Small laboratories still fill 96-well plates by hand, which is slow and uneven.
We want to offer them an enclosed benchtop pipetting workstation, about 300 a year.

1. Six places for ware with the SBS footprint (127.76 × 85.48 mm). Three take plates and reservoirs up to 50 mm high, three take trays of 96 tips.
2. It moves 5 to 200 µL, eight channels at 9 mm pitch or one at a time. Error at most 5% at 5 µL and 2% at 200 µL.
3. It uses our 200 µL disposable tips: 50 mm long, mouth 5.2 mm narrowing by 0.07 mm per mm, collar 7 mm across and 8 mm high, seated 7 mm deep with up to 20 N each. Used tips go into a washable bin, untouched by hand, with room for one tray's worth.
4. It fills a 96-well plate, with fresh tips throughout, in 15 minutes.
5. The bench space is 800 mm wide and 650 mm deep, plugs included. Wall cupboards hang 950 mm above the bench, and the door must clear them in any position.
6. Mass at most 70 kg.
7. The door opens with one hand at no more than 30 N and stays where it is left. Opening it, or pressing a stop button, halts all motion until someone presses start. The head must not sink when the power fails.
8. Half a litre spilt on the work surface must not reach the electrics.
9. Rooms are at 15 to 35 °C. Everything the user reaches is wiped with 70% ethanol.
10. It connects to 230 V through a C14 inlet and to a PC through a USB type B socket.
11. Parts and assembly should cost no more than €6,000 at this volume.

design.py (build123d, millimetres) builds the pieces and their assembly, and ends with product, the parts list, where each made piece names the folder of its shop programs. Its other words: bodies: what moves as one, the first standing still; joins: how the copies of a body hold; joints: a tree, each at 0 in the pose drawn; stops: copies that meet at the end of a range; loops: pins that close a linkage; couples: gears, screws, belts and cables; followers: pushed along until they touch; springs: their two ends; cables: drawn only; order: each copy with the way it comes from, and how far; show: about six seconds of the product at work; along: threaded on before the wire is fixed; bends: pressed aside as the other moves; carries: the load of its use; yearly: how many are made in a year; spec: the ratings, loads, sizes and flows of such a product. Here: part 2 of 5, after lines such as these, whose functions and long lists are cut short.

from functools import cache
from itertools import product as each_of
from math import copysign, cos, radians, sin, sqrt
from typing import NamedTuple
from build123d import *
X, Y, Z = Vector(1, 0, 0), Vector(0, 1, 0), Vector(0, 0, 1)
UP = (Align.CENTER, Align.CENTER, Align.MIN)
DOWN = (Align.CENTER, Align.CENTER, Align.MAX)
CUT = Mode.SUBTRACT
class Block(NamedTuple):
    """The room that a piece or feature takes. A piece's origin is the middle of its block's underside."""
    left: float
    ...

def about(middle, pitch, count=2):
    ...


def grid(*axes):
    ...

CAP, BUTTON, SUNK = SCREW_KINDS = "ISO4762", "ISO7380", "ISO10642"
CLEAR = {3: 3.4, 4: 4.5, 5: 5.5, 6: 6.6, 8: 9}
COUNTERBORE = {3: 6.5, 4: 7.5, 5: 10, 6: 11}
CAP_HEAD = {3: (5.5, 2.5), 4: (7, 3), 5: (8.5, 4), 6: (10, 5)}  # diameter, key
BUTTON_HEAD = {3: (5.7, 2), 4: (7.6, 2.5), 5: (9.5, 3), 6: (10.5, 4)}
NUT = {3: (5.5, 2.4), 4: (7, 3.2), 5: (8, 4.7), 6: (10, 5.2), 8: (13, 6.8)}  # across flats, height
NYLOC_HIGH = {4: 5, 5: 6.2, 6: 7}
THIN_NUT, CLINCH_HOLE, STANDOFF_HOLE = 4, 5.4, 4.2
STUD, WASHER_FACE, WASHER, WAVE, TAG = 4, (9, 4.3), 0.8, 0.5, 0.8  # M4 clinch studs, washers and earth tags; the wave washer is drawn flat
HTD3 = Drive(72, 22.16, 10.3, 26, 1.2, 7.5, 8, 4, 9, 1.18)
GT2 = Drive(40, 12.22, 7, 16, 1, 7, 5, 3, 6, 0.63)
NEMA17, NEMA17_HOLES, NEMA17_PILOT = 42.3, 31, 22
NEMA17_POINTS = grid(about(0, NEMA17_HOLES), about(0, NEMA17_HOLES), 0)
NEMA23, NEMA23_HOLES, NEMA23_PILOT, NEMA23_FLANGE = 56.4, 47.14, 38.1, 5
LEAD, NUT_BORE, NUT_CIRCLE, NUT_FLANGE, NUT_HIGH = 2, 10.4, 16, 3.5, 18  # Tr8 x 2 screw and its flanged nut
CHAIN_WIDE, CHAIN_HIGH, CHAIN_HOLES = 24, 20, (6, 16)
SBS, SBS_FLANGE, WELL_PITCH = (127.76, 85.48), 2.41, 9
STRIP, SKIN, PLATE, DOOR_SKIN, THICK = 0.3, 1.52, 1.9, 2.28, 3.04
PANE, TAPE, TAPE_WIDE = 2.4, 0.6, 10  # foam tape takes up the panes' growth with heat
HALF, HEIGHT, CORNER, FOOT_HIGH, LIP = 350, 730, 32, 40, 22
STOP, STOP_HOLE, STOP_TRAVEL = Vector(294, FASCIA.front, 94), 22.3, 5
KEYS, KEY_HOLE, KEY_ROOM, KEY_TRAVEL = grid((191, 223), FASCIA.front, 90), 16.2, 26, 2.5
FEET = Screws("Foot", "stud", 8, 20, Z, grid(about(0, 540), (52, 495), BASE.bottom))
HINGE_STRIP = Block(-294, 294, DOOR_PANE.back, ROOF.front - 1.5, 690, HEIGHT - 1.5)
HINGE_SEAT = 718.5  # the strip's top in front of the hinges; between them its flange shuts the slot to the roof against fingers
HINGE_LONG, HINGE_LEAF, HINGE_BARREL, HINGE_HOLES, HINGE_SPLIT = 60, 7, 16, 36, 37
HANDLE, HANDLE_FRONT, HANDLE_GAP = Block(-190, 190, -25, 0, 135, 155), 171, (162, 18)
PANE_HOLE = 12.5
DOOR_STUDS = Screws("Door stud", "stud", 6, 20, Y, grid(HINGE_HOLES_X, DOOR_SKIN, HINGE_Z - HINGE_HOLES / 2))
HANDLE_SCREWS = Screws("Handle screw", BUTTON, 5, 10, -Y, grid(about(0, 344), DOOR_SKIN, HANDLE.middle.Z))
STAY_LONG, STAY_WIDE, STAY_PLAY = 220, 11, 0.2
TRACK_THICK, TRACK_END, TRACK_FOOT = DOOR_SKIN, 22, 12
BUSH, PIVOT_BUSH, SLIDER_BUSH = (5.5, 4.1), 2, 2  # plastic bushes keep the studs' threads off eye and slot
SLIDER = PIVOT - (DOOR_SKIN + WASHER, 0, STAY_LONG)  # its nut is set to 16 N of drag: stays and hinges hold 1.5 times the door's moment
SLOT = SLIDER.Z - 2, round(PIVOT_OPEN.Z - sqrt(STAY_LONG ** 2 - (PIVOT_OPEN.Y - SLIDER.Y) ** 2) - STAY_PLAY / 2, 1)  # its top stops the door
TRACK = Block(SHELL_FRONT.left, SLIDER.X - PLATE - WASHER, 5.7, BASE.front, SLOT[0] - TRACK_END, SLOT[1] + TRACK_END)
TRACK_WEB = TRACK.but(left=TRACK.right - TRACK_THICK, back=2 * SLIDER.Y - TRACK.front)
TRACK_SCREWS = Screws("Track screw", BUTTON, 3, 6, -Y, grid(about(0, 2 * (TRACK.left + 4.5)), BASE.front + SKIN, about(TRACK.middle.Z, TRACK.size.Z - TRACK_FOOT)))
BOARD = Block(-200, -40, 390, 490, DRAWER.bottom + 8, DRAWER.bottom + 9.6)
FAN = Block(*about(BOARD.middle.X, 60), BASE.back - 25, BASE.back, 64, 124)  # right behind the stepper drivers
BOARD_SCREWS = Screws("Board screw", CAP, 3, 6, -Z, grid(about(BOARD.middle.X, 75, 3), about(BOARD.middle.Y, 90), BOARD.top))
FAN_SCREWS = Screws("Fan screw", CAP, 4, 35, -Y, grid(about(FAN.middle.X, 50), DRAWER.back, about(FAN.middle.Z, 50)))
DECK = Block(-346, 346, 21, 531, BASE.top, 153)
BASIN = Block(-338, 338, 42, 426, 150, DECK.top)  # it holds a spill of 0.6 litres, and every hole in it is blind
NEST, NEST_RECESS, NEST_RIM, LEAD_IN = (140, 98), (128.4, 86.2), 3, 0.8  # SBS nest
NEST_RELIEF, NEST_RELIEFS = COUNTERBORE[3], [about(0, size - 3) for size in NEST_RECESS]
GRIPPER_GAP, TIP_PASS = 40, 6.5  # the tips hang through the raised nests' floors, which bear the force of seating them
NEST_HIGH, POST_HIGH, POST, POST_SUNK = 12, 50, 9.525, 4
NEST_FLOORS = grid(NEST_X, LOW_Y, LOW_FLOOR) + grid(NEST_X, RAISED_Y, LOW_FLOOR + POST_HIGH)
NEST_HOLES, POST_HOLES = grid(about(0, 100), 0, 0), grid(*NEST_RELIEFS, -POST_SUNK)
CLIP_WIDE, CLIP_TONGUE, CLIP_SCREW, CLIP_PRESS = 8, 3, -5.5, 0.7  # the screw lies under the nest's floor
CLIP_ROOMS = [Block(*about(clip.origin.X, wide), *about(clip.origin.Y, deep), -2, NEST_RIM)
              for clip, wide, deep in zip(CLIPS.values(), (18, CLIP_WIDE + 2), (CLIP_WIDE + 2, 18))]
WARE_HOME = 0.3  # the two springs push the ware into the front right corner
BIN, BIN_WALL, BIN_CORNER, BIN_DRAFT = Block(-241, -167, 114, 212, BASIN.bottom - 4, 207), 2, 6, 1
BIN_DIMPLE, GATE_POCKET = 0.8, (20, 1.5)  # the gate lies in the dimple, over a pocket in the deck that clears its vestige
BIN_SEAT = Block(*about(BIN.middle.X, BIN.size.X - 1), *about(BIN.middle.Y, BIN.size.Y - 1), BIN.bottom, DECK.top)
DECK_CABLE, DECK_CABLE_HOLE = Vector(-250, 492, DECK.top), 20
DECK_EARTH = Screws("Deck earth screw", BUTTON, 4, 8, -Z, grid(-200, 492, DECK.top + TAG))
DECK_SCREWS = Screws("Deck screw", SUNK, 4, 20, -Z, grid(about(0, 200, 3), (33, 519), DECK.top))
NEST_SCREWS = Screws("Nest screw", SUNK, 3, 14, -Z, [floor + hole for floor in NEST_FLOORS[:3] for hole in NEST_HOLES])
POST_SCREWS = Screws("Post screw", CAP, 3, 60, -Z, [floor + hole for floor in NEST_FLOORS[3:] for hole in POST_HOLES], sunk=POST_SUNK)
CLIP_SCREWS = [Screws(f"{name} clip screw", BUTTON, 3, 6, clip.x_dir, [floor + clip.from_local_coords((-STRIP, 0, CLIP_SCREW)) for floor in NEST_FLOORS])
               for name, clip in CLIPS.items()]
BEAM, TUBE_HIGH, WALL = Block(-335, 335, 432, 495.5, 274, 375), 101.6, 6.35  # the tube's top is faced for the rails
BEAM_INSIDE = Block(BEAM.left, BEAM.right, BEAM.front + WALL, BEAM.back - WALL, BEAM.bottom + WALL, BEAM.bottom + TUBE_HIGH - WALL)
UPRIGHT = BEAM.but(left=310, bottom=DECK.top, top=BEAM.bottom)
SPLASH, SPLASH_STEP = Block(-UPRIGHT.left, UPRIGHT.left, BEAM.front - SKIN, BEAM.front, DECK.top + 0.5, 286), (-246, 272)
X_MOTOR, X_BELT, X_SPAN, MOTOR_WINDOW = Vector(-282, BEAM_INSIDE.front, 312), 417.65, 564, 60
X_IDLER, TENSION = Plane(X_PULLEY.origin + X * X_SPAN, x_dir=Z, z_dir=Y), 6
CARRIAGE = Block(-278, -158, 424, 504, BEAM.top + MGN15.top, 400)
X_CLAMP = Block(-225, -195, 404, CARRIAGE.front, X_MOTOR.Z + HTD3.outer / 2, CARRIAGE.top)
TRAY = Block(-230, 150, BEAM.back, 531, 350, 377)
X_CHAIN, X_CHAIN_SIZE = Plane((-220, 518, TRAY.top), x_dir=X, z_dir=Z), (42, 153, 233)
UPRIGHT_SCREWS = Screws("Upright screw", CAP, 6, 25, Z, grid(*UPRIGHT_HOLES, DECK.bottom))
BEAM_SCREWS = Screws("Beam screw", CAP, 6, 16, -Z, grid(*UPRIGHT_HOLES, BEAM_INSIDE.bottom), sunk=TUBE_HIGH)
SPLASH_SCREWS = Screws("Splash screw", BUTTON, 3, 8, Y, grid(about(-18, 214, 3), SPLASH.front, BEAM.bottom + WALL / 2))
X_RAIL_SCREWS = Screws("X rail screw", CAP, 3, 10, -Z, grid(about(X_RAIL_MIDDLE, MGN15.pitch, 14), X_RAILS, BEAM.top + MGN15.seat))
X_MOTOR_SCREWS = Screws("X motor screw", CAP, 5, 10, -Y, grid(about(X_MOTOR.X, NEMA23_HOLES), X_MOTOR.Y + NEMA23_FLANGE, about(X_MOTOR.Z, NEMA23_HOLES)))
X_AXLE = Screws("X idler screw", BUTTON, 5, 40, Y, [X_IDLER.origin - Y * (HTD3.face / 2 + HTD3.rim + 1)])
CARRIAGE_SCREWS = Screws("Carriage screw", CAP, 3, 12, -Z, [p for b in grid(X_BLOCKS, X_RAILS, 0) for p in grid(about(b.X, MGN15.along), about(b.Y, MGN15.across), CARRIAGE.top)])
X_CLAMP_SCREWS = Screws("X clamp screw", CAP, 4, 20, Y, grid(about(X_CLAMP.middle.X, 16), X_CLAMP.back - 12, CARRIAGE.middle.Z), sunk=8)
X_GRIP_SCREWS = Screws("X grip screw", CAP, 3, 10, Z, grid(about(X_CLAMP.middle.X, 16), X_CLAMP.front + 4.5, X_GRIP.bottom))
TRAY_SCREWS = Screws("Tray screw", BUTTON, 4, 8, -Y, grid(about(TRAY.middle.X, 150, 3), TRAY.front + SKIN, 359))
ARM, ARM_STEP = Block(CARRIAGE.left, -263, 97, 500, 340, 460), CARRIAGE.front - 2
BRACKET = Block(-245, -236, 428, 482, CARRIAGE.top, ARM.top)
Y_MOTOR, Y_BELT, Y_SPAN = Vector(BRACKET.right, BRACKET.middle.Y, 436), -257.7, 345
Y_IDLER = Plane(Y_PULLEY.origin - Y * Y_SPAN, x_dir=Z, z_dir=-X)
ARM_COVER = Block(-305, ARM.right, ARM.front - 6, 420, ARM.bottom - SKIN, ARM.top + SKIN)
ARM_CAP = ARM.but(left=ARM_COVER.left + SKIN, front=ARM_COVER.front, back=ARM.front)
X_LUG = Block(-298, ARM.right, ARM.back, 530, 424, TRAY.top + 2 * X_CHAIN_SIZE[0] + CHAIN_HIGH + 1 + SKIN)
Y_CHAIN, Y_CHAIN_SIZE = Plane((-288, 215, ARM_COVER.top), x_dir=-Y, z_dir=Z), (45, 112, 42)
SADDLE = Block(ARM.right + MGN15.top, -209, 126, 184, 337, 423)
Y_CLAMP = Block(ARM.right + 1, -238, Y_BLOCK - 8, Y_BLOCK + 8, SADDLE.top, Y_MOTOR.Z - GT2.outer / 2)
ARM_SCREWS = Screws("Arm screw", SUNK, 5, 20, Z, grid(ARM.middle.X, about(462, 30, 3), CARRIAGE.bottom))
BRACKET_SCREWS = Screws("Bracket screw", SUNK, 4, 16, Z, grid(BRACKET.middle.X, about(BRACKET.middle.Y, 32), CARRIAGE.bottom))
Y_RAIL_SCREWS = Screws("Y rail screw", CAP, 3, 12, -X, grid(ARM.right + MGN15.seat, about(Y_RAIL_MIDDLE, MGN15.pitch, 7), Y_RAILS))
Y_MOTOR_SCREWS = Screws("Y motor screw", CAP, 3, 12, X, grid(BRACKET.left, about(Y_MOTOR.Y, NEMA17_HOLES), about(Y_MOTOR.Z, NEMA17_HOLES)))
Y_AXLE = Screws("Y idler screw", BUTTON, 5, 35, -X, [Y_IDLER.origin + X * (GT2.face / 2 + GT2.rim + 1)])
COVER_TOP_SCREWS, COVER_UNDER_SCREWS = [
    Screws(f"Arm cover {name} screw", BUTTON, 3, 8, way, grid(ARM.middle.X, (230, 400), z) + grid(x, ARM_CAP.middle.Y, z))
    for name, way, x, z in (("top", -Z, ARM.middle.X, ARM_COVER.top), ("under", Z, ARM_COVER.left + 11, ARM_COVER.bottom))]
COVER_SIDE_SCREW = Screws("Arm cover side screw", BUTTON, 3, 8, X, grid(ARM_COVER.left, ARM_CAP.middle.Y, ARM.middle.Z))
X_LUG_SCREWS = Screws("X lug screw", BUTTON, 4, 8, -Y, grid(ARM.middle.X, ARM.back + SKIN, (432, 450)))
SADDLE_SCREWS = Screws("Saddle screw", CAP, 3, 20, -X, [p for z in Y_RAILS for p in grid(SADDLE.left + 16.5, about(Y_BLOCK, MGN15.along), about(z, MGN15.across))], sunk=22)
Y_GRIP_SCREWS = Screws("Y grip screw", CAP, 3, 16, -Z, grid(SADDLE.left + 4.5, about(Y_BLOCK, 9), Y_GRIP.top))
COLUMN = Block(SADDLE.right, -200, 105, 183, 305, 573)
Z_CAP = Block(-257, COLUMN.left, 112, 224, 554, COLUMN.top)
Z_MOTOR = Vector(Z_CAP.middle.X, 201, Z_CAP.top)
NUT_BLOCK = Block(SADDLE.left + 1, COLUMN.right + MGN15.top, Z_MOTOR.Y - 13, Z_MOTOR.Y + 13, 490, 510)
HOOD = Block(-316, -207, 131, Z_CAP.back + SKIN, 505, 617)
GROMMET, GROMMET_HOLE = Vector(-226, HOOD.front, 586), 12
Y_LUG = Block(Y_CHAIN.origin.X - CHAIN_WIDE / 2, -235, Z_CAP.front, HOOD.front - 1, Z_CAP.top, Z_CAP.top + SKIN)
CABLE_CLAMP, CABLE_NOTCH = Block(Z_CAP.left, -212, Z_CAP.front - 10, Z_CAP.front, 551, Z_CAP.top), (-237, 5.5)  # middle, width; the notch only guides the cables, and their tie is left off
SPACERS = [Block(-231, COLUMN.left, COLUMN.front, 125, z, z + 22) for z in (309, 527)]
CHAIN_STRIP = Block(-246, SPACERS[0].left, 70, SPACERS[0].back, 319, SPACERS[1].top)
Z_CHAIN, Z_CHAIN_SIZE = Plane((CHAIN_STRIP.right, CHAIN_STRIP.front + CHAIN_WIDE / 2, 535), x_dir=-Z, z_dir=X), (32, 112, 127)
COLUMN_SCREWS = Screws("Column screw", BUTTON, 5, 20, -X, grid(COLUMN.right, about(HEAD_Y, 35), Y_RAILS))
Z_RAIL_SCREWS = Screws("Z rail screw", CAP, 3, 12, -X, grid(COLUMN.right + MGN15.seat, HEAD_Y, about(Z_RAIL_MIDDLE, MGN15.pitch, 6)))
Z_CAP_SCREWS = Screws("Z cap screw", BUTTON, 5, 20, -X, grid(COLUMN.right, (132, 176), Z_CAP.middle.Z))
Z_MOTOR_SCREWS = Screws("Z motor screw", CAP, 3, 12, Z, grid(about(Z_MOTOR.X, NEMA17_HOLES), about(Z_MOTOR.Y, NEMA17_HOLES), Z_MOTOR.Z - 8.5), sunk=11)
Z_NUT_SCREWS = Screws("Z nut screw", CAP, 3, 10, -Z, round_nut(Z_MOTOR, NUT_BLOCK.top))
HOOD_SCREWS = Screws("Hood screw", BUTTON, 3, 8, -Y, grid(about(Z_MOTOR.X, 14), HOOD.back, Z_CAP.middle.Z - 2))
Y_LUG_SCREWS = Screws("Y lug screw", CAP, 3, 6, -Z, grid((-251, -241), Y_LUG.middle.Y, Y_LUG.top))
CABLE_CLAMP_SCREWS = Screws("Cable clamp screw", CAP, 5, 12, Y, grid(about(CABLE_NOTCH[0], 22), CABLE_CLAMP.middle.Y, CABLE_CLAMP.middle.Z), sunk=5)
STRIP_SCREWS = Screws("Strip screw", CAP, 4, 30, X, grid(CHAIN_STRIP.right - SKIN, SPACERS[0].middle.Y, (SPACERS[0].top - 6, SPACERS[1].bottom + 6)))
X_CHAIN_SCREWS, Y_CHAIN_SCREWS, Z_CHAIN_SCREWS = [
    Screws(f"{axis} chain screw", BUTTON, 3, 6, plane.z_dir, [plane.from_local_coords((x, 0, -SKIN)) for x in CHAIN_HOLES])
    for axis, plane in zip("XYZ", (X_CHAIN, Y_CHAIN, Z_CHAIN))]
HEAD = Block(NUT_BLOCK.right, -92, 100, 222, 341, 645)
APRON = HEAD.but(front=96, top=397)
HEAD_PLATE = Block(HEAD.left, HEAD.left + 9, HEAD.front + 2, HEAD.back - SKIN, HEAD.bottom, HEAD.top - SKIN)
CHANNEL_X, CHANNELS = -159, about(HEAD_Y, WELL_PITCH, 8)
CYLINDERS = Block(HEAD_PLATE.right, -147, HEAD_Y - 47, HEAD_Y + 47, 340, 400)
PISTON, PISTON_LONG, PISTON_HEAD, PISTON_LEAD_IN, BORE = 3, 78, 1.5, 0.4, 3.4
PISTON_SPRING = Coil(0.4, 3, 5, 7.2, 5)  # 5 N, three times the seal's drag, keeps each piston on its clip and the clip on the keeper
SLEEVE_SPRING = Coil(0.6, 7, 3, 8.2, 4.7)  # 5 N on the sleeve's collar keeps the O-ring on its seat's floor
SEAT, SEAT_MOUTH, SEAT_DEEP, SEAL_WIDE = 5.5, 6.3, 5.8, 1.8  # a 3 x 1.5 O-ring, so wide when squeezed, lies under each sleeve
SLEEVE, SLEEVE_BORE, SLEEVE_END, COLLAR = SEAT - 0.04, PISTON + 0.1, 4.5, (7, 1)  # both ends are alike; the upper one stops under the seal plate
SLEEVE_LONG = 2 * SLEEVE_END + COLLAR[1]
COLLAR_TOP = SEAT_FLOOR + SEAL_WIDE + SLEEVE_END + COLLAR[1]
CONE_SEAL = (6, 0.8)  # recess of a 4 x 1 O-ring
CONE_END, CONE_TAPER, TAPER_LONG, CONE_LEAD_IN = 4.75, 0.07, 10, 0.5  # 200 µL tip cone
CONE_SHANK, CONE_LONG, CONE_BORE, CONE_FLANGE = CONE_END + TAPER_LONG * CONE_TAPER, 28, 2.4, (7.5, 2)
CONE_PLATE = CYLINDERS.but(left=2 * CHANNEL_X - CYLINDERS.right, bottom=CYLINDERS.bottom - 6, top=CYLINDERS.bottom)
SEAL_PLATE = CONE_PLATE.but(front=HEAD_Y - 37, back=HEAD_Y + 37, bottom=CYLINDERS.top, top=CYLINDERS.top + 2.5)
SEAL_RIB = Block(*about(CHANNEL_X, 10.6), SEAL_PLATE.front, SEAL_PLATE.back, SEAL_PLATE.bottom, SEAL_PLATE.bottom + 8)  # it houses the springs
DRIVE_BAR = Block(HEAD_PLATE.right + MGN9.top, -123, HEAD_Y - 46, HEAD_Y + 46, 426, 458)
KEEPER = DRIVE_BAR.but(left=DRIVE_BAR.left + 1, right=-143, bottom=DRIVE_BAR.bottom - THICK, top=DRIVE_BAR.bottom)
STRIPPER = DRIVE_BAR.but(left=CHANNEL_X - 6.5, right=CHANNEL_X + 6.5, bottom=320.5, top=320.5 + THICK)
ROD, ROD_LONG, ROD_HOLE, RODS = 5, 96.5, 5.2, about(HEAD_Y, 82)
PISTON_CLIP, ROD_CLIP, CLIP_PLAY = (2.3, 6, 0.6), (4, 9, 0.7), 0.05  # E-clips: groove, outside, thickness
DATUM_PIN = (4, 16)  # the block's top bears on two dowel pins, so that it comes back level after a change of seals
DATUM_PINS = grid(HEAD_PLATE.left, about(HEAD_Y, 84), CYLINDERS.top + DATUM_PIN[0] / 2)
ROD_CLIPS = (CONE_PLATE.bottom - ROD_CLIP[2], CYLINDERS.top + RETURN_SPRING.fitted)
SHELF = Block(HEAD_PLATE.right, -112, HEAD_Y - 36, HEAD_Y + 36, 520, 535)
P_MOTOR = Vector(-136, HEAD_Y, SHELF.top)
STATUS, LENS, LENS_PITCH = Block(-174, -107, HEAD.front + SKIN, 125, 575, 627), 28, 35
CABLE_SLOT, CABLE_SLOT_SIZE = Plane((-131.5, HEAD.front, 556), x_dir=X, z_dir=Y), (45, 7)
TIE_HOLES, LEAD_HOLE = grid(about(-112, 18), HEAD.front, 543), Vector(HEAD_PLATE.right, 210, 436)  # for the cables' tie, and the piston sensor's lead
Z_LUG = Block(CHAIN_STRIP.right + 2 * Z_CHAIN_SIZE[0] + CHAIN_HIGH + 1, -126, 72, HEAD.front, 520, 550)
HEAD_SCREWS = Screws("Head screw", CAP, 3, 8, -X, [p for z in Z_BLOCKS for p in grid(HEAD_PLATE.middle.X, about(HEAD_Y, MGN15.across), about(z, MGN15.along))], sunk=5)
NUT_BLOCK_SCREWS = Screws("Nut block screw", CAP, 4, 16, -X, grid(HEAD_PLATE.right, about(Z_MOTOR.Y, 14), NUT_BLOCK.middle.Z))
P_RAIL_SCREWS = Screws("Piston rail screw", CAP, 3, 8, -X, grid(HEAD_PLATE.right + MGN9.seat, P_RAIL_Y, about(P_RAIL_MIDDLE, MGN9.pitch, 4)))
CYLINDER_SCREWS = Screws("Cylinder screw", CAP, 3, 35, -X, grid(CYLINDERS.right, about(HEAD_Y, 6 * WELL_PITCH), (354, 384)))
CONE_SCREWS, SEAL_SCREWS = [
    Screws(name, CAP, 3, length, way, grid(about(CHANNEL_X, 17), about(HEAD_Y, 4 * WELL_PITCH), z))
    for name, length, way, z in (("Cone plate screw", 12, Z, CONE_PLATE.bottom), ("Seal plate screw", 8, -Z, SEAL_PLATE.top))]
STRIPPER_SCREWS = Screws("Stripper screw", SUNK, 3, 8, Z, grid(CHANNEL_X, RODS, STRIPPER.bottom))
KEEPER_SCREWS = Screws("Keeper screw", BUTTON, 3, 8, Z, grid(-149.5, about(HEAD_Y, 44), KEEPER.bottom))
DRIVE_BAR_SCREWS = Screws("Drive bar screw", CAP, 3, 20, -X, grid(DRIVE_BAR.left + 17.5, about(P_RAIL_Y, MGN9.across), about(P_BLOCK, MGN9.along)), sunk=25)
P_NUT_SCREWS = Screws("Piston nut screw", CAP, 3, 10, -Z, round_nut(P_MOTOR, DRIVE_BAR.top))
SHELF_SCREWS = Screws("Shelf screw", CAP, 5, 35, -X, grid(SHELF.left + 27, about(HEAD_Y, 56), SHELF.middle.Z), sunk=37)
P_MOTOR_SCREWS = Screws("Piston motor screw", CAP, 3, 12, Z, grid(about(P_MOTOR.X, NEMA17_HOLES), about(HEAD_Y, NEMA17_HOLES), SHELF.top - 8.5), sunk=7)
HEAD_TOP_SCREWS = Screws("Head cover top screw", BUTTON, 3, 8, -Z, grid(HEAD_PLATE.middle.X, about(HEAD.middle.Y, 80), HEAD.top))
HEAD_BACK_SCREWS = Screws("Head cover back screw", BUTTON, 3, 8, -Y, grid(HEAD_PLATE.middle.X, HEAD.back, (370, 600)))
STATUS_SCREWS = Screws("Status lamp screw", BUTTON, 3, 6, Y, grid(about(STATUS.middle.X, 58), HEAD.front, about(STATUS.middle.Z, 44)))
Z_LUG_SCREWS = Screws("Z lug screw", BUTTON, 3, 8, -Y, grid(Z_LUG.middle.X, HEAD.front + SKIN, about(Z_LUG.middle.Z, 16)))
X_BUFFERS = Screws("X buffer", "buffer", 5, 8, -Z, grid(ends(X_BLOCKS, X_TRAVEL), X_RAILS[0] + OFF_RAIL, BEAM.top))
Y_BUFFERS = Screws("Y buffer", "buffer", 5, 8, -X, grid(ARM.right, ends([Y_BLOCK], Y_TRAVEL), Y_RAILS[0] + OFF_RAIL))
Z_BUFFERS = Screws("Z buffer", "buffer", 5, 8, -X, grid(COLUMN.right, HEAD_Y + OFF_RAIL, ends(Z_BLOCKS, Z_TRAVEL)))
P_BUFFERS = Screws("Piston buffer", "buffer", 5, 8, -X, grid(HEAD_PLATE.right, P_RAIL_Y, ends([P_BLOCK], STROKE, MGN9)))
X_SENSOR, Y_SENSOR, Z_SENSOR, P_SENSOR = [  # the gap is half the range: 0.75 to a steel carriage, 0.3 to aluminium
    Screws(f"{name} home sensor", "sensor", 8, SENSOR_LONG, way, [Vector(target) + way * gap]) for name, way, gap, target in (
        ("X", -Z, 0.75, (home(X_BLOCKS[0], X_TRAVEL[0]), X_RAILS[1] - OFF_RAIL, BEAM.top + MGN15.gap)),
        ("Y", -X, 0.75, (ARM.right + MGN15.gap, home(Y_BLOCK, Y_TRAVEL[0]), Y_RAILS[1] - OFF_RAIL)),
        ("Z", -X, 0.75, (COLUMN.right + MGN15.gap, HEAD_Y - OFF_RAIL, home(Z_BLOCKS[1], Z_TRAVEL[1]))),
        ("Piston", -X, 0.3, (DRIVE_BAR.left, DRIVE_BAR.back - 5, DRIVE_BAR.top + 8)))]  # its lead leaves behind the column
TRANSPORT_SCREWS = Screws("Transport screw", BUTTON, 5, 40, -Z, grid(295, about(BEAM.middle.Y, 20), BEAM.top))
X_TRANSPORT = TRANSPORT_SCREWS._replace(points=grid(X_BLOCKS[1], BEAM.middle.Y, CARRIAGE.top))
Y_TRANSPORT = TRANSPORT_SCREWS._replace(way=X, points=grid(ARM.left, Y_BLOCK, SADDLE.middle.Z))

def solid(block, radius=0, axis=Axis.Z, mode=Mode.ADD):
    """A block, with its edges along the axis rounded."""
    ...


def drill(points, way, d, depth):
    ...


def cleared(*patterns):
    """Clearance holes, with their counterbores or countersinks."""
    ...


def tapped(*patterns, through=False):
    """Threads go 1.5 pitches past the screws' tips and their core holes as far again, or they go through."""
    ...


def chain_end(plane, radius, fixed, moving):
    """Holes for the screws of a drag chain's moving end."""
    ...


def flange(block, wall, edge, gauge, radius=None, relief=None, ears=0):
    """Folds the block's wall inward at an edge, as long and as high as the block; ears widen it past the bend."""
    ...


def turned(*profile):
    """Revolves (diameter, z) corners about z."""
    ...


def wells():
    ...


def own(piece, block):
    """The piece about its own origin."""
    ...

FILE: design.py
def make_hinge_strip():
    guard = HINGE_STRIP.but(left=HINGE_STRIP.left + HINGE_LONG + 1, right=HINGE_STRIP.right - HINGE_LONG - 1)
    with BuildPart() as strip:
        for web in (HINGE_STRIP.but(top=HINGE_SEAT), guard):
            solid(web.but(back=web.front + PLATE))
        flange(guard, -Y, Z, PLATE)
        cleared(DOOR_STUDS)
    return own(strip, HINGE_STRIP)


def make_handle():
    with BuildPart() as handle:
        with BuildSketch(Plane.XY.offset(HANDLE.bottom)) as outline:
            Polygon((HANDLE.left, 0), (-HANDLE_FRONT, HANDLE.front), (HANDLE_FRONT, HANDLE.front), (HANDLE.right, 0), align=None)
            fillet(outline.vertices().group_by(Axis.Y)[0], 5)
            RectangleRounded(2 * HANDLE_GAP[0], 2 * HANDLE_GAP[1], 6, mode=CUT)
        extrude(amount=HANDLE.size.Z)
        tapped(HANDLE_SCREWS)
    return own(handle, HANDLE)


def make_stay():
    """The origin is the hole of its slider."""
    with BuildPart() as stay:
        with BuildSketch():
            with Locations((STAY_LONG / 2, 0)):
                SlotCenterToCenter(STAY_LONG, STAY_WIDE)
            Circle(STUD / 2, mode=CUT)
            with Locations((STAY_LONG, 0)):
                Circle((BUSH[0] + STAY_PLAY) / 2, mode=CUT)
        extrude(amount=PLATE)
    return stay.part


def make_track():
    """A slotted strip with a foot folded in at each end."""
    with BuildPart() as track:
        solid(TRACK_WEB)
        for foot in (TRACK.but(top=TRACK.bottom + TRACK_FOOT), TRACK.but(bottom=TRACK.top - TRACK_FOOT)):
            flange(foot, X, Y, TRACK_THICK)
        with BuildSketch(Plane.YZ.offset(TRACK_WEB.left)), Locations((SLIDER.Y, TRACK.middle.Z)):
            SlotCenterToCenter(SLOT[1] - SLOT[0], BUSH[0] + STAY_PLAY, rotation=90)
        extrude(amount=TRACK_THICK, mode=CUT)
        tapped(TRACK_SCREWS)
    return own(track, TRACK)


# ---------------------------------------------------------------- deck

def make_deck():
    with BuildPart() as deck:
        solid(DECK, 3)
        solid(BASIN, 8, mode=CUT)
        solid(BIN_SEAT, 3, mode=CUT)
        drill([BIN.at.position], -Z, *GATE_POCKET)
        drill([DECK_CABLE], -Z, DECK_CABLE_HOLE, DECK.size.Z)
        cleared(DECK_SCREWS, UPRIGHT_SCREWS)
        tapped(NEST_SCREWS, POST_SCREWS, DECK_EARTH)
    return own(deck, DECK)


@cache
def nest():
    """An SBS nest; the origin is the middle of its floor."""
    with BuildPart() as plate:
        with BuildSketch(Plane.XY.offset(NEST_RIM)):
            RectangleRounded(*NEST, 2)
        extrude(amount=-NEST_HIGH)
        Box(*NEST_RECESS, NEST_RIM, align=UP, mode=CUT)
        chamfer(plate.faces().sort_by(Axis.Z)[-1].inner_wires()[0].edges(), LEAD_IN)
        with BuildSketch():
            with Locations(*grid(*NEST_RELIEFS, 0)):
                Circle(NEST_RELIEF / 2)
            Rectangle(GRIPPER_GAP, NEST[1])
        extrude(amount=NEST_RIM, mode=CUT)
        for room, screws in zip(CLIP_ROOMS, CLIP_SCREWS):
            solid(room, 3, mode=CUT)
            tapped(screws._replace(points=[screws.points[0] - NEST_FLOORS[0]]))
    return plate.part


@cache
def make_low_nest():
    with BuildPart() as low:
        add(nest())
        cleared(NEST_SCREWS._replace(points=NEST_HOLES))
    return low.part


@cache
def make_raised_nest():
    with BuildPart() as raised:
        add(nest())
        with wells():
            Hole(TIP_PASS / 2)
        cleared(POST_SCREWS._replace(points=POST_HOLES))
    return raised.part


def make_post():
    with BuildPart() as post:
        Cylinder(POST / 2, POST_HIGH, align=UP)
        Hole(CLEAR[POST_SCREWS.d] / 2)
    return post.part


@cache
def make_nest_spring():
    """Its slope leads the ware in and its nose presses it home; the origin lies on the nest's end, level with the floor."""
    radius, foot, touch = 4.5 * STRIP, CLIP_SCREW - 3.5, 1.8
    nose = (NEST[0] - SBS[0]) / 2 + WARE_HOME + CLIP_PRESS
    corner = nose - STRIP / 2 + radius * (sqrt(2) - 1)
    with BuildPart() as spring:
        with BuildLine(Plane.XZ):
            FilletPolyline((-STRIP / 2, foot), (-STRIP / 2, corner + STRIP / 2 + touch), (corner, touch), (corner - 3, touch - 3), radius=radius)
        with BuildSketch(Plane.XY.offset(foot)), Locations((-STRIP / 2, 0)):
            Rectangle(STRIP, CLIP_TONGUE)
        sweep()
        solid(Block(-STRIP, 0, *about(0, CLIP_WIDE), foot, 2 * CLIP_SCREW - foot), 1, Axis.X)
        drill([(0, 0, CLIP_SCREW)], -X, CLEAR[CLIP_SCREWS[0].d], STRIP)
    return spring.part


def tub(inset):
    """The bin's drafted form, so far inside its skin."""
    with BuildPart() as form:
        with BuildSketch(Plane.XY.offset(BIN.size.Z)):
            RectangleRounded(BIN.size.X - 2 * inset, BIN.size.Y - 2 * inset, BIN_CORNER - inset)
        extrude(amount=inset - BIN.size.Z, taper=BIN_DRAFT)
        fillet(form.edges().group_by(Axis.Z)[0], 2 * BIN_WALL - inset)
        with Locations((0, 0, inset)):
            Cone(9, 6, BIN_DIMPLE, align=UP, mode=CUT)
    return form.part


def make_bin():
    with BuildPart() as box:
        add(tub(0))
        add(tub(BIN_WALL), mode=CUT)
    return box.part


# ---------------------------------------------------------------- X axis

def make_upright():
    with BuildPart() as upright:
        solid(UPRIGHT)
        tapped(UPRIGHT_SCREWS, BEAM_SCREWS)
    return own(upright, UPRIGHT)


def make_beam():
    with BuildPart() as beam:
        solid(BEAM)
        solid(BEAM_INSIDE, mode=CUT)
        drill([X_MOTOR], -Y, NEMA23_PILOT + 0.2, WALL)
        with BuildSketch(Plane.XZ.offset(-BEAM.front)):
            with Locations((X_IDLER.origin.X, X_MOTOR.Z)):
                SlotCenterToCenter(TENSION, CLEAR[X_AXLE.d])
        extrude(amount=-WALL, mode=CUT)
        with BuildSketch(Plane.XZ.offset(-BEAM.back)):
            with Locations((X_MOTOR.X, X_MOTOR.Z)):
                RectangleRounded(MOTOR_WINDOW, MOTOR_WINDOW, 4)
            with Locations((X_IDLER.origin.X, X_MOTOR.Z)):
                SlotCenterToCenter(TENSION, 20)  # for the socket on the idler's nut
        extrude(amount=WALL, mode=CUT)
        cleared(BEAM_SCREWS)
        tapped(SPLASH_SCREWS)
        tapped(X_RAIL_SCREWS, X_MOTOR_SCREWS, X_BUFFERS, X_SENSOR, TRAY_SCREWS, TRANSPORT_SCREWS, X_TRANSPORT, through=True)
    return own(beam, BEAM)


def make_splash_panel():
    with BuildPart() as panel:
        solid(SPLASH)
        solid(SPLASH.but(right=SPLASH_STEP[0], bottom=SPLASH_STEP[1]), mode=CUT)
        cleared(SPLASH_SCREWS)
    return own(panel, SPLASH)


def make_tray():
    with BuildPart() as tray:
        solid(TRAY.but(bottom=TRAY.top - SKIN))
        flange(TRAY, Z, -Y, SKIN)
        cleared(TRAY_SCREWS, X_CHAIN_SCREWS)
    return own(tray, TRAY)


def make_carriage():
    with BuildPart() as carriage:
        solid(CARRIAGE)
        cleared(CARRIAGE_SCREWS, ARM_SCREWS, BRACKET_SCREWS, X_TRANSPORT)
        tapped(X_CLAMP_SCREWS)
    return own(carriage, CARRIAGE)


def make_x_clamp():
    with BuildPart() as clamp:
        solid(X_CLAMP)
        solid(X_CLAMP.but(front=X_BELT - HTD3.belt_wide / 2 - 0.5, top=X_CLAMP.bottom + HTD3.belt_thick), mode=CUT)
        cleared(X_CLAMP_SCREWS)
        tapped(X_GRIP_SCREWS)
    return own(clamp, X_CLAMP)


# ---------------------------------------------------------------- Y axis

def make_arm():
    with BuildPart() as arm:
        solid(ARM)
        solid(ARM.but(front=ARM_STEP - 4, back=ARM.back + 20, bottom=ARM.bottom - 20, top=CARRIAGE.top), 6, Axis.X, CUT)
        with BuildSketch(Plane.YZ.offset(ARM.left)):
            with Locations((Y_IDLER.origin.Y, Y_MOTOR.Z)):
                SlotCenterToCenter(TENSION, CLEAR[Y_AXLE.d])
        extrude(amount=ARM.size.X, mode=CUT)
        drill(Y_MOTOR_SCREWS.points, -X, COUNTERBORE[Y_MOTOR_SCREWS.d], BRACKET.left - ARM.left)  # the motor's screws go in through these
        cleared(Y_TRANSPORT)
        tapped(ARM_SCREWS, Y_RAIL_SCREWS, Y_BUFFERS, Y_SENSOR, COVER_TOP_SCREWS, COVER_UNDER_SCREWS, X_LUG_SCREWS)
    return own(arm, ARM)


def make_bracket():
    with BuildPart() as bracket:
        solid(BRACKET)
        drill([Y_MOTOR], -X, NEMA17_PILOT + 0.2, BRACKET.size.X)
        cleared(Y_MOTOR_SCREWS)
        tapped(BRACKET_SCREWS)
    return own(bracket, BRACKET)


def make_arm_cover():
    with BuildPart() as cover:
        solid(ARM_COVER.but(right=ARM_CAP.left))
        for edge in (-Z, Z):
            flange(ARM_COVER, -X, edge, SKIN)
        cleared(COVER_TOP_SCREWS, COVER_UNDER_SCREWS, COVER_SIDE_SCREW, Y_CHAIN_SCREWS)
        drill(Y_TRANSPORT.points, -X, COUNTERBORE[Y_TRANSPORT.d] + 1, ARM_COVER.size.X)
    return own(cover, ARM_COVER)


def make_arm_cap():
    with BuildPart() as cap:
        solid(ARM_CAP, 2, Axis.Y)
        tapped(COVER_TOP_SCREWS, COVER_UNDER_SCREWS, COVER_SIDE_SCREW)
    return own(cap, ARM_CAP)


def make_x_lug():
    with BuildPart() as lug:
        solid(X_LUG.but(bottom=X_LUG.top - SKIN))
        flange(X_LUG, Z, -Y, SKIN)
        cleared(X_LUG_SCREWS)
        chain_end(X_CHAIN, *X_CHAIN_SIZE)
    return own(lug, X_LUG)


def make_saddle():
    with BuildPart() as saddle:
        solid(SADDLE)
        cleared(SADDLE_SCREWS)
        tapped(COLUMN_SCREWS, Y_GRIP_SCREWS, Y_TRANSPORT)
    return own(saddle, SADDLE)


def make_y_clamp():
    with BuildPart() as clamp:
        solid(Y_CLAMP)
        solid(Y_CLAMP.but(right=Y_BELT + GT2.belt_wide / 2 + 0.5, bottom=Y_CLAMP.top - GT2.belt_thick), mode=CUT)
        cleared(Y_GRIP_SCREWS)
    return own(clamp, Y_CLAMP)


# ---------------------------------------------------------------- Z axis

def make_column():
    with BuildPart() as column:
        solid(COLUMN)
        cleared(COLUMN_SCREWS, Z_CAP_SCREWS)
        tapped(Z_RAIL_SCREWS, Z_BUFFERS, Z_SENSOR, STRIP_SCREWS, through=True)
    return own(column, COLUMN)


def make_z_cap():
    with BuildPart() as cap:
        solid(Z_CAP)
        drill([Z_MOTOR], -Z, NEMA17_PILOT + 0.2, Z_CAP.size.Z)
        cleared(Z_MOTOR_SCREWS)
        tapped(Z_CAP_SCREWS, HOOD_SCREWS, Y_LUG_SCREWS, CABLE_CLAMP_SCREWS)
    return own(cap, Z_CAP)


def make_nut_block():
    with BuildPart() as block:
        solid(NUT_BLOCK)
        drill([Z_MOTOR], -Z, NUT_BORE, Z_MOTOR.Z - NUT_BLOCK.bottom)
        tapped(Z_NUT_SCREWS, NUT_BLOCK_SCREWS)
    return own(block, NUT_BLOCK)


def make_hood():
    notch, inside = 3 * SKIN, HOOD.but(back=HOOD.front + SKIN)
    with BuildPart() as hood:
        solid(inside)
        flange(HOOD.but(top=HOOD.top - notch), -Y, -X, SKIN, relief=notch)
        flange(HOOD.but(left=HOOD.left + notch), -Y, Z, SKIN, relief=notch)
        flange(HOOD.but(left=Z_CAP.left, bottom=Z_CAP.bottom), Z, Y, SKIN)
        solid(inside.but(left=Z_CAP.left - 1, top=Z_CAP.top + 1), mode=CUT)
        solid(inside.but(left=Y_LUG.left - 2, right=Y_LUG.left + CHAIN_WIDE + 2, bottom=Y_LUG.bottom - CHAIN_HIGH - 4, top=Y_LUG.top + 1), 2, Axis.Y, CUT)
        drill([GROMMET], Y, GROMMET_HOLE, SKIN)
        cleared(HOOD_SCREWS)
    return own(hood, HOOD)


def make_y_lug():
    with BuildPart() as lug:
        solid(Y_LUG)
        solid(Y_LUG.but(right=Y_LUG.left + CHAIN_WIDE, back=Y_LUG.back + 15))
        fillet(lug.edges().filter_by(Axis.Z), 1.5)
        cleared(Y_LUG_SCREWS)
        chain_end(Y_CHAIN, *Y_CHAIN_SIZE)
    return own(lug, Y_LUG)


def make_cable_clamp():
    with BuildPart() as clamp:
        solid(CABLE_CLAMP)
        with BuildSketch(Plane.XZ.offset(-CABLE_CLAMP.front)):
            with Locations((CABLE_NOTCH[0], CABLE_CLAMP.top)):
                SlotOverall(CABLE_CLAMP.size.Z, CABLE_NOTCH[1], rotation=90)
        extrude(amount=-CABLE_CLAMP.size.Y, mode=CUT)
        cleared(CABLE_CLAMP_SCREWS)
    return own(clamp, CABLE_CLAMP)


def make_spacer():
    with BuildPart() as spacer:
        solid(SPACERS[0])
        cleared(STRIP_SCREWS)
    return own(spacer, SPACERS[0])


def make_chain_strip():
    with BuildPart() as strip:
        solid(CHAIN_STRIP.but(left=CHAIN_STRIP.right - SKIN))
        flange(CHAIN_STRIP, X, -Y, SKIN)
        cleared(STRIP_SCREWS, Z_CHAIN_SCREWS)
        drill(grid(CHAIN_STRIP.left + 5.5, CHAIN_STRIP.front, (438, 533)), Y, CLEAR[3], SKIN)
    return own(strip, CHAIN_STRIP)


# ---------------------------------------------------------------- head

def channels(z, ys=CHANNELS):
    return grid(CHANNEL_X, ys, z)


def make_head_plate():
    with BuildPart() as plate:
        solid(HEAD_PLATE, 2, Axis.X)
        cleared(HEAD_SCREWS, NUT_BLOCK_SCREWS)
        drill(DATUM_PINS, X, *DATUM_PIN)
        drill([LEAD_HOLE], -X, 6.5, HEAD_PLATE.size.X)
        tapped(P_RAIL_SCREWS, P_BUFFERS, P_SENSOR, CYLINDER_SCREWS, SHELF_SCREWS, through=True)
        tapped(HEAD_TOP_SCREWS, HEAD_BACK_SCREWS)
    return own(plate, HEAD_PLATE)


def make_cylinder_block():
    with BuildPart() as block:
        solid(CYLINDERS)
        drill(channels(CYLINDERS.top), -Z, BORE, CYLINDERS.size.Z)
        drill(channels(CYLINDERS.top), -Z, SEAT, SEAT_DEEP)
        with Locations(*channels(CYLINDERS.top)):  # a lead-in of 30° for the O-ring
            Cone(SEAT / 2, SEAT_MOUTH / 2, (SEAT_MOUTH - SEAT) / 2 * sqrt(3), align=DOWN, mode=CUT)
        drill(channels(CYLINDERS.bottom), Z, *CONE_SEAL)
        drill(channels(CYLINDERS.top, RODS), -Z, ROD_HOLE, CYLINDERS.size.Z)
        cleared(CYLINDER_SCREWS)
        tapped(CONE_SCREWS, SEAL_SCREWS)
    return own(block, CYLINDERS)


def make_cone_plate():
    with BuildPart() as plate:
        solid(CONE_PLATE)
        drill(channels(CONE_PLATE.top), -Z, SEAT, CONE_PLATE.size.Z)
        drill(channels(CONE_PLATE.top), -Z, CONE_FLANGE[0] + 0.2, CONE_FLANGE[1])
        drill(channels(CONE_PLATE.top, RODS), -Z, CLEAR[ROD], CONE_PLATE.size.Z)
        cleared(CONE_SCREWS)
    return own(plate, CONE_PLATE)


def make_seal_plate():
    with BuildPart() as plate:
        solid(SEAL_PLATE)
        solid(SEAL_RIB)
        drill(channels(SEAL_PLATE.bottom), Z, BORE + 0.4, SEAL_RIB.size.Z)
        drill(channels(SEAL_PLATE.bottom), Z, COLLAR[0] + 0.7, COLLAR_TOP + SLEEVE_SPRING.fitted - SEAL_PLATE.bottom)
        cleared(SEAL_SCREWS)
    return own(plate, SEAL_PLATE)

def make_cone():
    """The origin is its end, which enters a 200 µL tip."""
    top, (flange_d, flange_high) = CONE_LONG, CONE_FLANGE
    with BuildPart() as cone:
        turned((CONE_BORE, 0), (CONE_END, 0), (CONE_SHANK, TAPER_LONG), (CONE_SHANK, top - flange_high), (flange_d, top - flange_high),
               (flange_d, top), (CONE_BORE, top))
        chamfer(cone.faces().sort_by(Axis.Z)[0].outer_wire().edges(), CONE_LEAD_IN)
    return cone.part


def make_sleeve():
    with BuildPart() as sleeve:
        Cylinder(SLEEVE / 2, SLEEVE_LONG, align=UP)
        with Locations((0, 0, SLEEVE_END)):
            Cylinder(COLLAR[0] / 2, COLLAR[1], align=UP)
        Hole(SLEEVE_BORE / 2)
    return sleeve.part


def groove(d, clip, z):
    with Locations((0, 0, z)):
        Cylinder(d, clip[2] + CLIP_PLAY, align=UP, mode=CUT)
        Cylinder(clip[0] / 2, clip[2] + CLIP_PLAY, align=UP)


def make_piston():
    """The origin is the underside of its clip."""
    with BuildPart() as piston:
        with Locations((0, 0, PISTON_CLIP[2] + CLIP_PLAY + PISTON_HEAD)):
            Cylinder(PISTON / 2, PISTON_LONG, align=DOWN)
        chamfer(piston.edges().sort_by(Axis.Z)[0], PISTON_LEAD_IN)
        groove(PISTON, PISTON_CLIP, 0)
    return piston.part


def make_drive_bar():
    with BuildPart() as bar:
        solid(DRIVE_BAR)
        drill(channels(DRIVE_BAR.bottom), Z, PISTON_CLIP[1] + 0.5, PISTON_CLIP[2] + 2 * CLIP_PLAY)  # the pistons float sideways
        drill(channels(DRIVE_BAR.bottom), Z, BORE, PISTON_CLIP[2] + PISTON_HEAD + PISTON_SPRING.fitted)
        drill([P_MOTOR], -Z, NUT_BORE, P_MOTOR.Z - DRIVE_BAR.bottom)
        cleared(DRIVE_BAR_SCREWS)
        tapped(KEEPER_SCREWS, P_NUT_SCREWS)
    return own(bar, DRIVE_BAR)


def make_keeper():
    with BuildPart() as keeper:
        solid(KEEPER, 2)
        drill(channels(KEEPER.top), -Z, BORE + 0.2, THICK)
        cleared(KEEPER_SCREWS)
    return own(keeper, KEEPER)


def make_stripper():
    with BuildPart() as stripper:
        solid(STRIPPER, 2)
        drill(channels(STRIPPER.top), -Z, 6, THICK)  # under the collar of a 200 µL tip
        cleared(STRIPPER_SCREWS)
    return own(stripper, STRIPPER)


def make_push_rod():
    with BuildPart() as rod:
        Cylinder(ROD / 2, ROD_LONG, align=UP)
        groove(ROD, ROD_CLIP, ROD_CLIPS[0] - STRIPPER.top)
        groove(ROD, ROD_CLIP, ROD_CLIPS[1] - STRIPPER.top - CLIP_PLAY)
        tapped(STRIPPER_SCREWS._replace(points=grid(0, 0, -THICK)))
    return rod.part


@cache
def make_spring(coil):
    """A coil spring, drawn as the room that it takes"""
    with BuildPart() as spring:
        Cylinder(coil.outer / 2, coil.fitted, align=UP)
        Hole(coil.outer / 2 - coil.wire)
    return spring.part


def make_shelf():
    with BuildPart() as shelf:
        solid(SHELF)
        drill([P_MOTOR], -Z, NEMA17_PILOT + 0.2, SHELF.size.Z)
        cleared(SHELF_SCREWS, P_MOTOR_SCREWS)
    return own(shelf, SHELF)


def make_head_cover():
    notch, wall = 3 * SKIN, HEAD.but(left=HEAD.right - SKIN)
    with BuildPart() as cover:
        solid(wall)
        solid(wall.but(front=APRON.front, top=APRON.top))
        flange(APRON, X, -Y, SKIN)
        flange(HEAD.but(bottom=APRON.top + SKIN, top=HEAD.top - notch), X, -Y, SKIN)
        flange(HEAD.but(top=HEAD.top - notch), X, Y, SKIN)
        flange(HEAD.but(front=HEAD.front + notch, back=HEAD.back - notch), X, Z, SKIN, relief=notch, ears=notch)
        drill(grid(about(STATUS.middle.X, LENS_PITCH), HEAD.front, STATUS.middle.Z), Y, LENS + 0.5, SKIN)
        with BuildSketch(CABLE_SLOT):
            SlotOverall(*CABLE_SLOT_SIZE)
        extrude(amount=SKIN, mode=CUT)
        drill(TIE_HOLES, Y, CLEAR[3], SKIN)
        cleared(HEAD_TOP_SCREWS, HEAD_BACK_SCREWS, STATUS_SCREWS, Z_LUG_SCREWS)
    return own(cover, HEAD)


def make_z_lug():
    with BuildPart() as lug:
        solid(Z_LUG)
        tapped(Z_LUG_SCREWS)
        chain_end(Z_CHAIN, *Z_CHAIN_SIZE)
    return own(lug, Z_LUG)


# ---------------------------------------------------------------- bought: fasteners and seals

@cache
def make_screw(kind, d, length):
    across, key = (CAP_HEAD if kind == CAP else BUTTON_HEAD)[d]
    top = {CAP: d, BUTTON: 0.55 * d, SUNK: 0}[kind]
    with BuildPart() as screw:
        Cylinder(d / 2, length, align=DOWN)
        if kind == CAP:
            Cylinder(across / 2, top, align=UP)
        elif kind == BUTTON:
            Cylinder(across / 2, top, align=UP)
            fillet(screw.edges().sort_by(Axis.Z)[-1], 0.35 * d)
        else:
            Cone(d / 2, 1.12 * d, 0.62 * d, align=DOWN)
        with BuildSketch(Plane.XY.offset(top)):
            RegularPolygon(key / 2, 6, major_radius=False)
        extrude(amount=-0.4 * d, mode=CUT)
    return screw.part


def make_set_screw(drive):
    with BuildPart() as screw:
        Cylinder(drive.set_screw / 2, 9 - drive.set_screw, align=DOWN)
        with BuildSketch():
            RegularPolygon(drive.set_screw / 4, 6, major_radius=False)
        extrude(amount=-2, mode=CUT)
    return screw.part


@cache
def make_nut(d, across=None, high=None):
    with BuildPart() as nut:
        with BuildSketch():
            RegularPolygon((across or NUT[d][0]) / 2, 6, major_radius=False)
            Circle(d / 2, mode=CUT)
        extrude(amount=high or NUT[d][1])
    return nut.part


@cache
def make_ring(outside, inside, high):
    with BuildPart() as ring:
        Cylinder(outside / 2, high, align=UP)
        if inside:
            Hole(inside / 2)
    return ring.part


@cache
def make_lock_nut(d):
    across, high = NUT[d]
    with BuildPart() as nut:
        add(make_nut(d))
        with Locations((0, 0, high)):
            add(make_ring(across - 0.5, d, NYLOC_HIGH[d] - high))
    return nut.part


@cache
def make_clinch_nut():
    with BuildPart() as nut:
        turned((4, -0.9), (CLINCH_HOLE, -0.9), (CLINCH_HOLE, 0), (7.9, 0), (7.9, 2), (4, 2))
    return nut.part


@cache
def make_plug(d, length, head=0, key=0):
    """A threaded barrel, a pot magnet, or a stop pin with its socket."""
    with BuildPart() as plug:
        Cylinder(d / 2, length, align=DOWN)
        if head:
            Cylinder(head / 2, head, align=UP)
        if key:
            with BuildSketch(Plane.XY.offset(head)):
                RegularPolygon(key / 2, 6, major_radius=False)
            extrude(amount=-key, mode=CUT)
    return plug.part


def make_weld_stud():
    with BuildPart() as stud:
        turned((0, 0), (7.5, 0), (7.5, 1), (DOOR_STUDS.d, 1), (DOOR_STUDS.d, DOOR_STUDS.length), (0, DOOR_STUDS.length))
    return stud.part


def make_e_clip(groove_d, outside, thick):
    with BuildPart() as clip:
        with BuildSketch():
            Circle(outside / 2)
            Circle(groove_d / 2, mode=CUT)
            Rectangle(outside, 0.85 * groove_d, align=(Align.MAX, Align.CENTER), mode=CUT)
        extrude(amount=thick)
    return clip.part


def make_o_ring(bore, cord):
    with BuildPart() as ring:
        Torus((bore + cord) / 2, cord / 2)
    return ring.part


def make_tape(wide, high, notches=()):
    with BuildPart() as tape:
        with BuildSketch():
            RectangleRounded(wide, high, TAPE_WIDE)
            Rectangle(wide - 2 * TAPE_WIDE, high - 2 * TAPE_WIDE, mode=CUT)
            for notch in notches:
                with Locations(notch):
                    Circle(PANE_HOLE / 2, mode=CUT)
        extrude(amount=TAPE)
    return tape.part


def make_edge_seal(block):
    with BuildPart() as strip:
        solid(block)
    return own(strip, block)


def make_grommet(wide, high, wall, lip=2):
    with BuildPart() as grommet:
        for grow, z, deep in ((lip, -lip, lip), (0, 0, wall), (lip, wall, lip), (-lip, -lip, wall + 2 * lip)):
            with BuildSketch(Plane.XY.offset(z)):
                if wide == high:
                    Circle(high / 2 + grow)
                else:
                    SlotOverall(wide + 2 * grow, high + 2 * grow)
            extrude(amount=deep, mode=CUT if grow < 0 else Mode.ADD)
    return grommet.part


def make_foot():
    with BuildPart() as foot:
        Cone(18, 14.5, FOOT_HIGH, align=UP)
        fillet(foot.edges().sort_by(Axis.Z)[-1], 2)
        Cylinder(FEET.d / 2, FEET.length, align=DOWN)
    return foot.part


def make_hinge_leaf(fixed):
    """The pin lies along x through the origin; the fixed leaf lies under the roof, the other behind the door."""
    half, barrel, split = HINGE_LONG / 2, HINGE_BARREL / 2, HINGE_SPLIT - HINGE_LONG / 2
    knuckle = (-half, split) if fixed else (split + 0.2, half)
    plane = Plane(origin=(0, 0, 0), x_dir=Y, z_dir=X) if fixed else Plane(origin=(0, 0, 0), x_dir=-Z, z_dir=X)
    side = 1 if fixed else -1
    back, face = sorted((side * barrel, side * (barrel - HINGE_LEAF)))
    with BuildPart() as leaf:
        solid(Block(barrel + 0.3, half, back, face, -half, half))
        solid(Block(0, half, back, face, *knuckle))
        with Locations((0, 0, knuckle[0])):
            Cylinder(barrel, knuckle[1] - knuckle[0], align=UP)
        Cylinder(barrel / 2 + (0 if fixed else 0.02), HINGE_LONG, mode=Mode.ADD if fixed else CUT)
        drill(grid(HINGE_HOLES / 2, back, about(0, HINGE_HOLES)), Y, 6.4, HINGE_LEAF)
    with BuildPart() as placed:
        add(plane * leaf.part)
    return placed.part


# ---------------------------------------------------------------- bought: guides and drives

def rail_section(guide, play=0):
    with BuildSketch(Plane.YZ) as section:
        Rectangle(guide.wide + 2 * play, guide.high + play, align=(Align.CENTER, Align.MIN))
        with Locations((-guide.wide / 2, 0.7 * guide.high), (guide.wide / 2, 0.7 * guide.high)):
            Rectangle(0.16 * guide.wide - 2 * play, 0.2 * guide.high - 2 * play, mode=CUT)
    return section.sketch


def make_rail(guide, length, holes):
    with BuildPart() as rail:
        extrude(rail_section(guide), length / 2, both=True)
        with Locations(*grid(about(0, guide.pitch, holes), 0, guide.high)):
            CounterBoreHole(1.75, 3, guide.high - guide.seat)
    return rail.part


@cache
def make_rail_block(guide):
    with BuildPart() as block:
        with Locations((0, 0, guide.top)):
            Box(guide.block_long, guide.block_wide, guide.top - guide.gap, align=DOWN)
            with GridLocations(guide.along, guide.across, 2, 2):
                Hole(1.5, guide.gap / 2 + 2)
        extrude(rail_section(guide, 0.05), guide.block_long, both=True, mode=CUT)
    return block.part


def make_motor_17(shaft):
    with BuildPart() as motor:
        Box(NEMA17, NEMA17, 40, align=DOWN)
        chamfer(motor.edges().filter_by(Axis.Z), 4.5)
        Cylinder(NEMA17_PILOT / 2, 2, align=UP)
        drill(NEMA17_POINTS, -Z, 3, 4.5)
        drill([(0, 0, -7)], Z, shaft + 0.1, 9)
    return motor.part


def make_motor_23():
    holes = grid(about(0, NEMA23_HOLES), about(0, NEMA23_HOLES), -NEMA23_FLANGE)
    with BuildPart() as motor:
        Box(NEMA23, NEMA23, 56, align=DOWN)
        chamfer(motor.edges().filter_by(Axis.Z), 10)
        drill(holes, -Z, 9.6, 56)
        solid(Block(-NEMA23 / 2, NEMA23 / 2, -NEMA23 / 2, NEMA23 / 2, -NEMA23_FLANGE, 0), 4)
        Cylinder(NEMA23_PILOT / 2, 1.6, align=UP)
        drill(holes, Z, 5.1, NEMA23_FLANGE)
        drill([(0, 0, -7)], Z, HTD3.bore + 0.1, 9)
    return motor.part


def make_shaft(d, length, flat=0):
    with BuildPart() as shaft:
        with Locations((0, 0, length)):
            Cylinder(d / 2, length + 6.8, align=DOWN)
        if flat:
            solid(Block(d / 2 - flat, d, -d, d, 3, length), mode=CUT)
    return shaft.part


def make_lead_nut():
    """An anti-backlash nut; its sprung upper half is drawn as a plain sleeve"""
    with BuildPart() as nut:
        turned((8.1, -10), (10.2, -10), (10.2, 0), (22, 0), (22, NUT_FLANGE), (10.2, NUT_FLANGE), (10.2, NUT_HIGH), (8.1, NUT_HIGH))
        with PolarLocations(NUT_CIRCLE / 2, 4):
            Hole(1.75)
    return nut.part


def wheel(drive, bore):
    """The origin is the middle of the belt. The teeth of wheels, belts and grips are left off"""
    with BuildPart() as blank:
        Cylinder(drive.flange / 2, drive.face + 2 * drive.rim)
        Cylinder(drive.flange, drive.face, mode=CUT)
        Cylinder(drive.outer / 2, drive.face)
        Hole(bore / 2)
    return blank.part


def set_screw_at(drive):
    return Plane((drive.bore / 2 - 0.5 + 9 - drive.set_screw, 0, drive.face / 2 + drive.rim + drive.hub / 2), z_dir=X).location


def make_pulley(drive):
    with BuildPart() as pulley:
        add(wheel(drive, drive.bore))
        with Locations((0, 0, drive.face / 2 + drive.rim)):
            add(make_ring(16, drive.bore, drive.hub))
        drill([set_screw_at(drive).position], -X, drive.set_screw, 10 - drive.set_screw)
    return pulley.part


def make_idler(drive):
    return wheel(drive, 9.05)


def make_idler_hub(drive, reach):
    side = drive.face / 2 + drive.rim
    with BuildPart() as hub:
        turned((5.1, -side - 1), (11, -side - 1), (11, -side - 0.3), (9, -side - 0.3), (9, side + 0.3), (11, side + 0.3), (11, reach), (5.1, reach))
    return hub.part


def make_belt(drive, span):
    with BuildPart() as belt:
        with BuildSketch(), Locations((0, span / 2)):
            SlotCenterToCenter(span, drive.outer + 2 * drive.belt_thick, rotation=90)
            SlotCenterToCenter(span, drive.outer, rotation=90, mode=CUT)
        extrude(amount=drive.belt_wide / 2, both=True)
    return belt.part


def make_grip(block, screws):
    with BuildPart() as plate:
        solid(block)
        cleared(screws)
    return own(plate, block)


def make_chain(radius, fixed, moving):
    """The origin is the underside of its fixed end. Its links are drawn as one rigid run"""
    low, high = CHAIN_HIGH / 2, CHAIN_HIGH / 2 + 2 * radius
    with BuildPart() as chain:
        with BuildLine(Plane.XZ):
            Line((0, low), (fixed, low))
            ThreePointArc((fixed, low), (fixed + radius, low + radius), (fixed, high))
            Line((fixed, high), (fixed - moving, high))
        with BuildSketch(Plane.YZ), Locations((0, low)):
            Rectangle(CHAIN_WIDE, CHAIN_HIGH)
            Rectangle(CHAIN_WIDE - 6, CHAIN_HIGH - 10, mode=CUT)
        sweep()
        drill(grid(CHAIN_HOLES, 0, 0), Z, 3, low)
    return chain.part


# ---------------------------------------------------------------- bought: electric parts

def make_board():
    with BuildPart() as board:
        solid(BOARD)
        cleared(BOARD_SCREWS)
    return own(board, BOARD)


def make_unit(block, screws):
    """A closed unit with tapped holes."""
    with BuildPart() as unit:
        solid(block)
        drill(screws.points, screws.way, screws.d, screws.length + 1)
    return own(unit, block)


@cache
def make_earth_tag():
    with BuildPart() as tag:
        with BuildSketch():
            Circle(4.5)
            Rectangle(14, 4, align=(Align.MIN, Align.CENTER))
            Circle(2.15, mode=CUT)
        extrude(amount=TAG)
        solid(Block(9, 18, -2, 2, 0, 4), 1.5, Axis.X)
    return tag.part


def make_fan():
    with BuildPart() as fan:
        solid(FAN, 4, Axis.Y)
        drill(FAN_SCREWS.points, -Y, 4.3, FAN_SCREWS.length)
        with BuildSketch(Plane.XZ.offset(-FAN.back)), Locations((FAN.middle.X, FAN.middle.Z)):
            Circle(28.5)
            Circle(15.5, mode=CUT)
            with PolarLocations(22, 7):
                Rectangle(16, 2, mode=CUT)
        extrude(amount=FAN.size.Y, mode=CUT)
    return own(fan, FAN)


def make_status_lamp():
    with BuildPart() as lamp:
        add(STATUS.at * make_unit(STATUS, STATUS_SCREWS))
        with Locations(*[Plane(p, z_dir=-Y) for p in grid(about(STATUS.middle.X, LENS_PITCH), STATUS.front, STATUS.middle.Z)]):
            Cylinder(LENS / 2, 6, align=UP)
            with Locations((0, 0, 6)):
                Cone(7, 10, 3, align=DOWN, mode=CUT)
    return own(lamp, STATUS)


def make_stop_body():
    with BuildPart() as body:
        turned((0, -13), (22, -13), (22, 0), (29.5, 0), (29.5, 11), (14.1, 11), (14.1, -6), (0, -6))
    return body.part


def make_stop_head():
    with BuildPart() as head:
        turned((0, 0), (14, 0), (14, 11 + STOP_TRAVEL), (28, 11 + STOP_TRAVEL), (28, 24), (40, 26), (40, 36), (36, 39), (30, 39), (29, 38), (0, 38))
        with PolarLocations(21, 12), Locations((0, 0, 32)):
            Cylinder(2, 16, mode=CUT)
    return head.part


def make_stop_contacts():
    with BuildPart() as contacts:
        with Locations((0, 0, -13)):
            Box(29.5, 38, 34, align=DOWN)
    return contacts.part


def make_key_body():
    with BuildPart() as body:
        turned((0, -26), (14, -26), (14, -15), (16, -15), (16, 0), (18, 0), (18, 1), (16, 2), (12.1, 2), (12.1, -KEY_TRAVEL - 3), (0, -KEY_TRAVEL - 3))
    return body.part
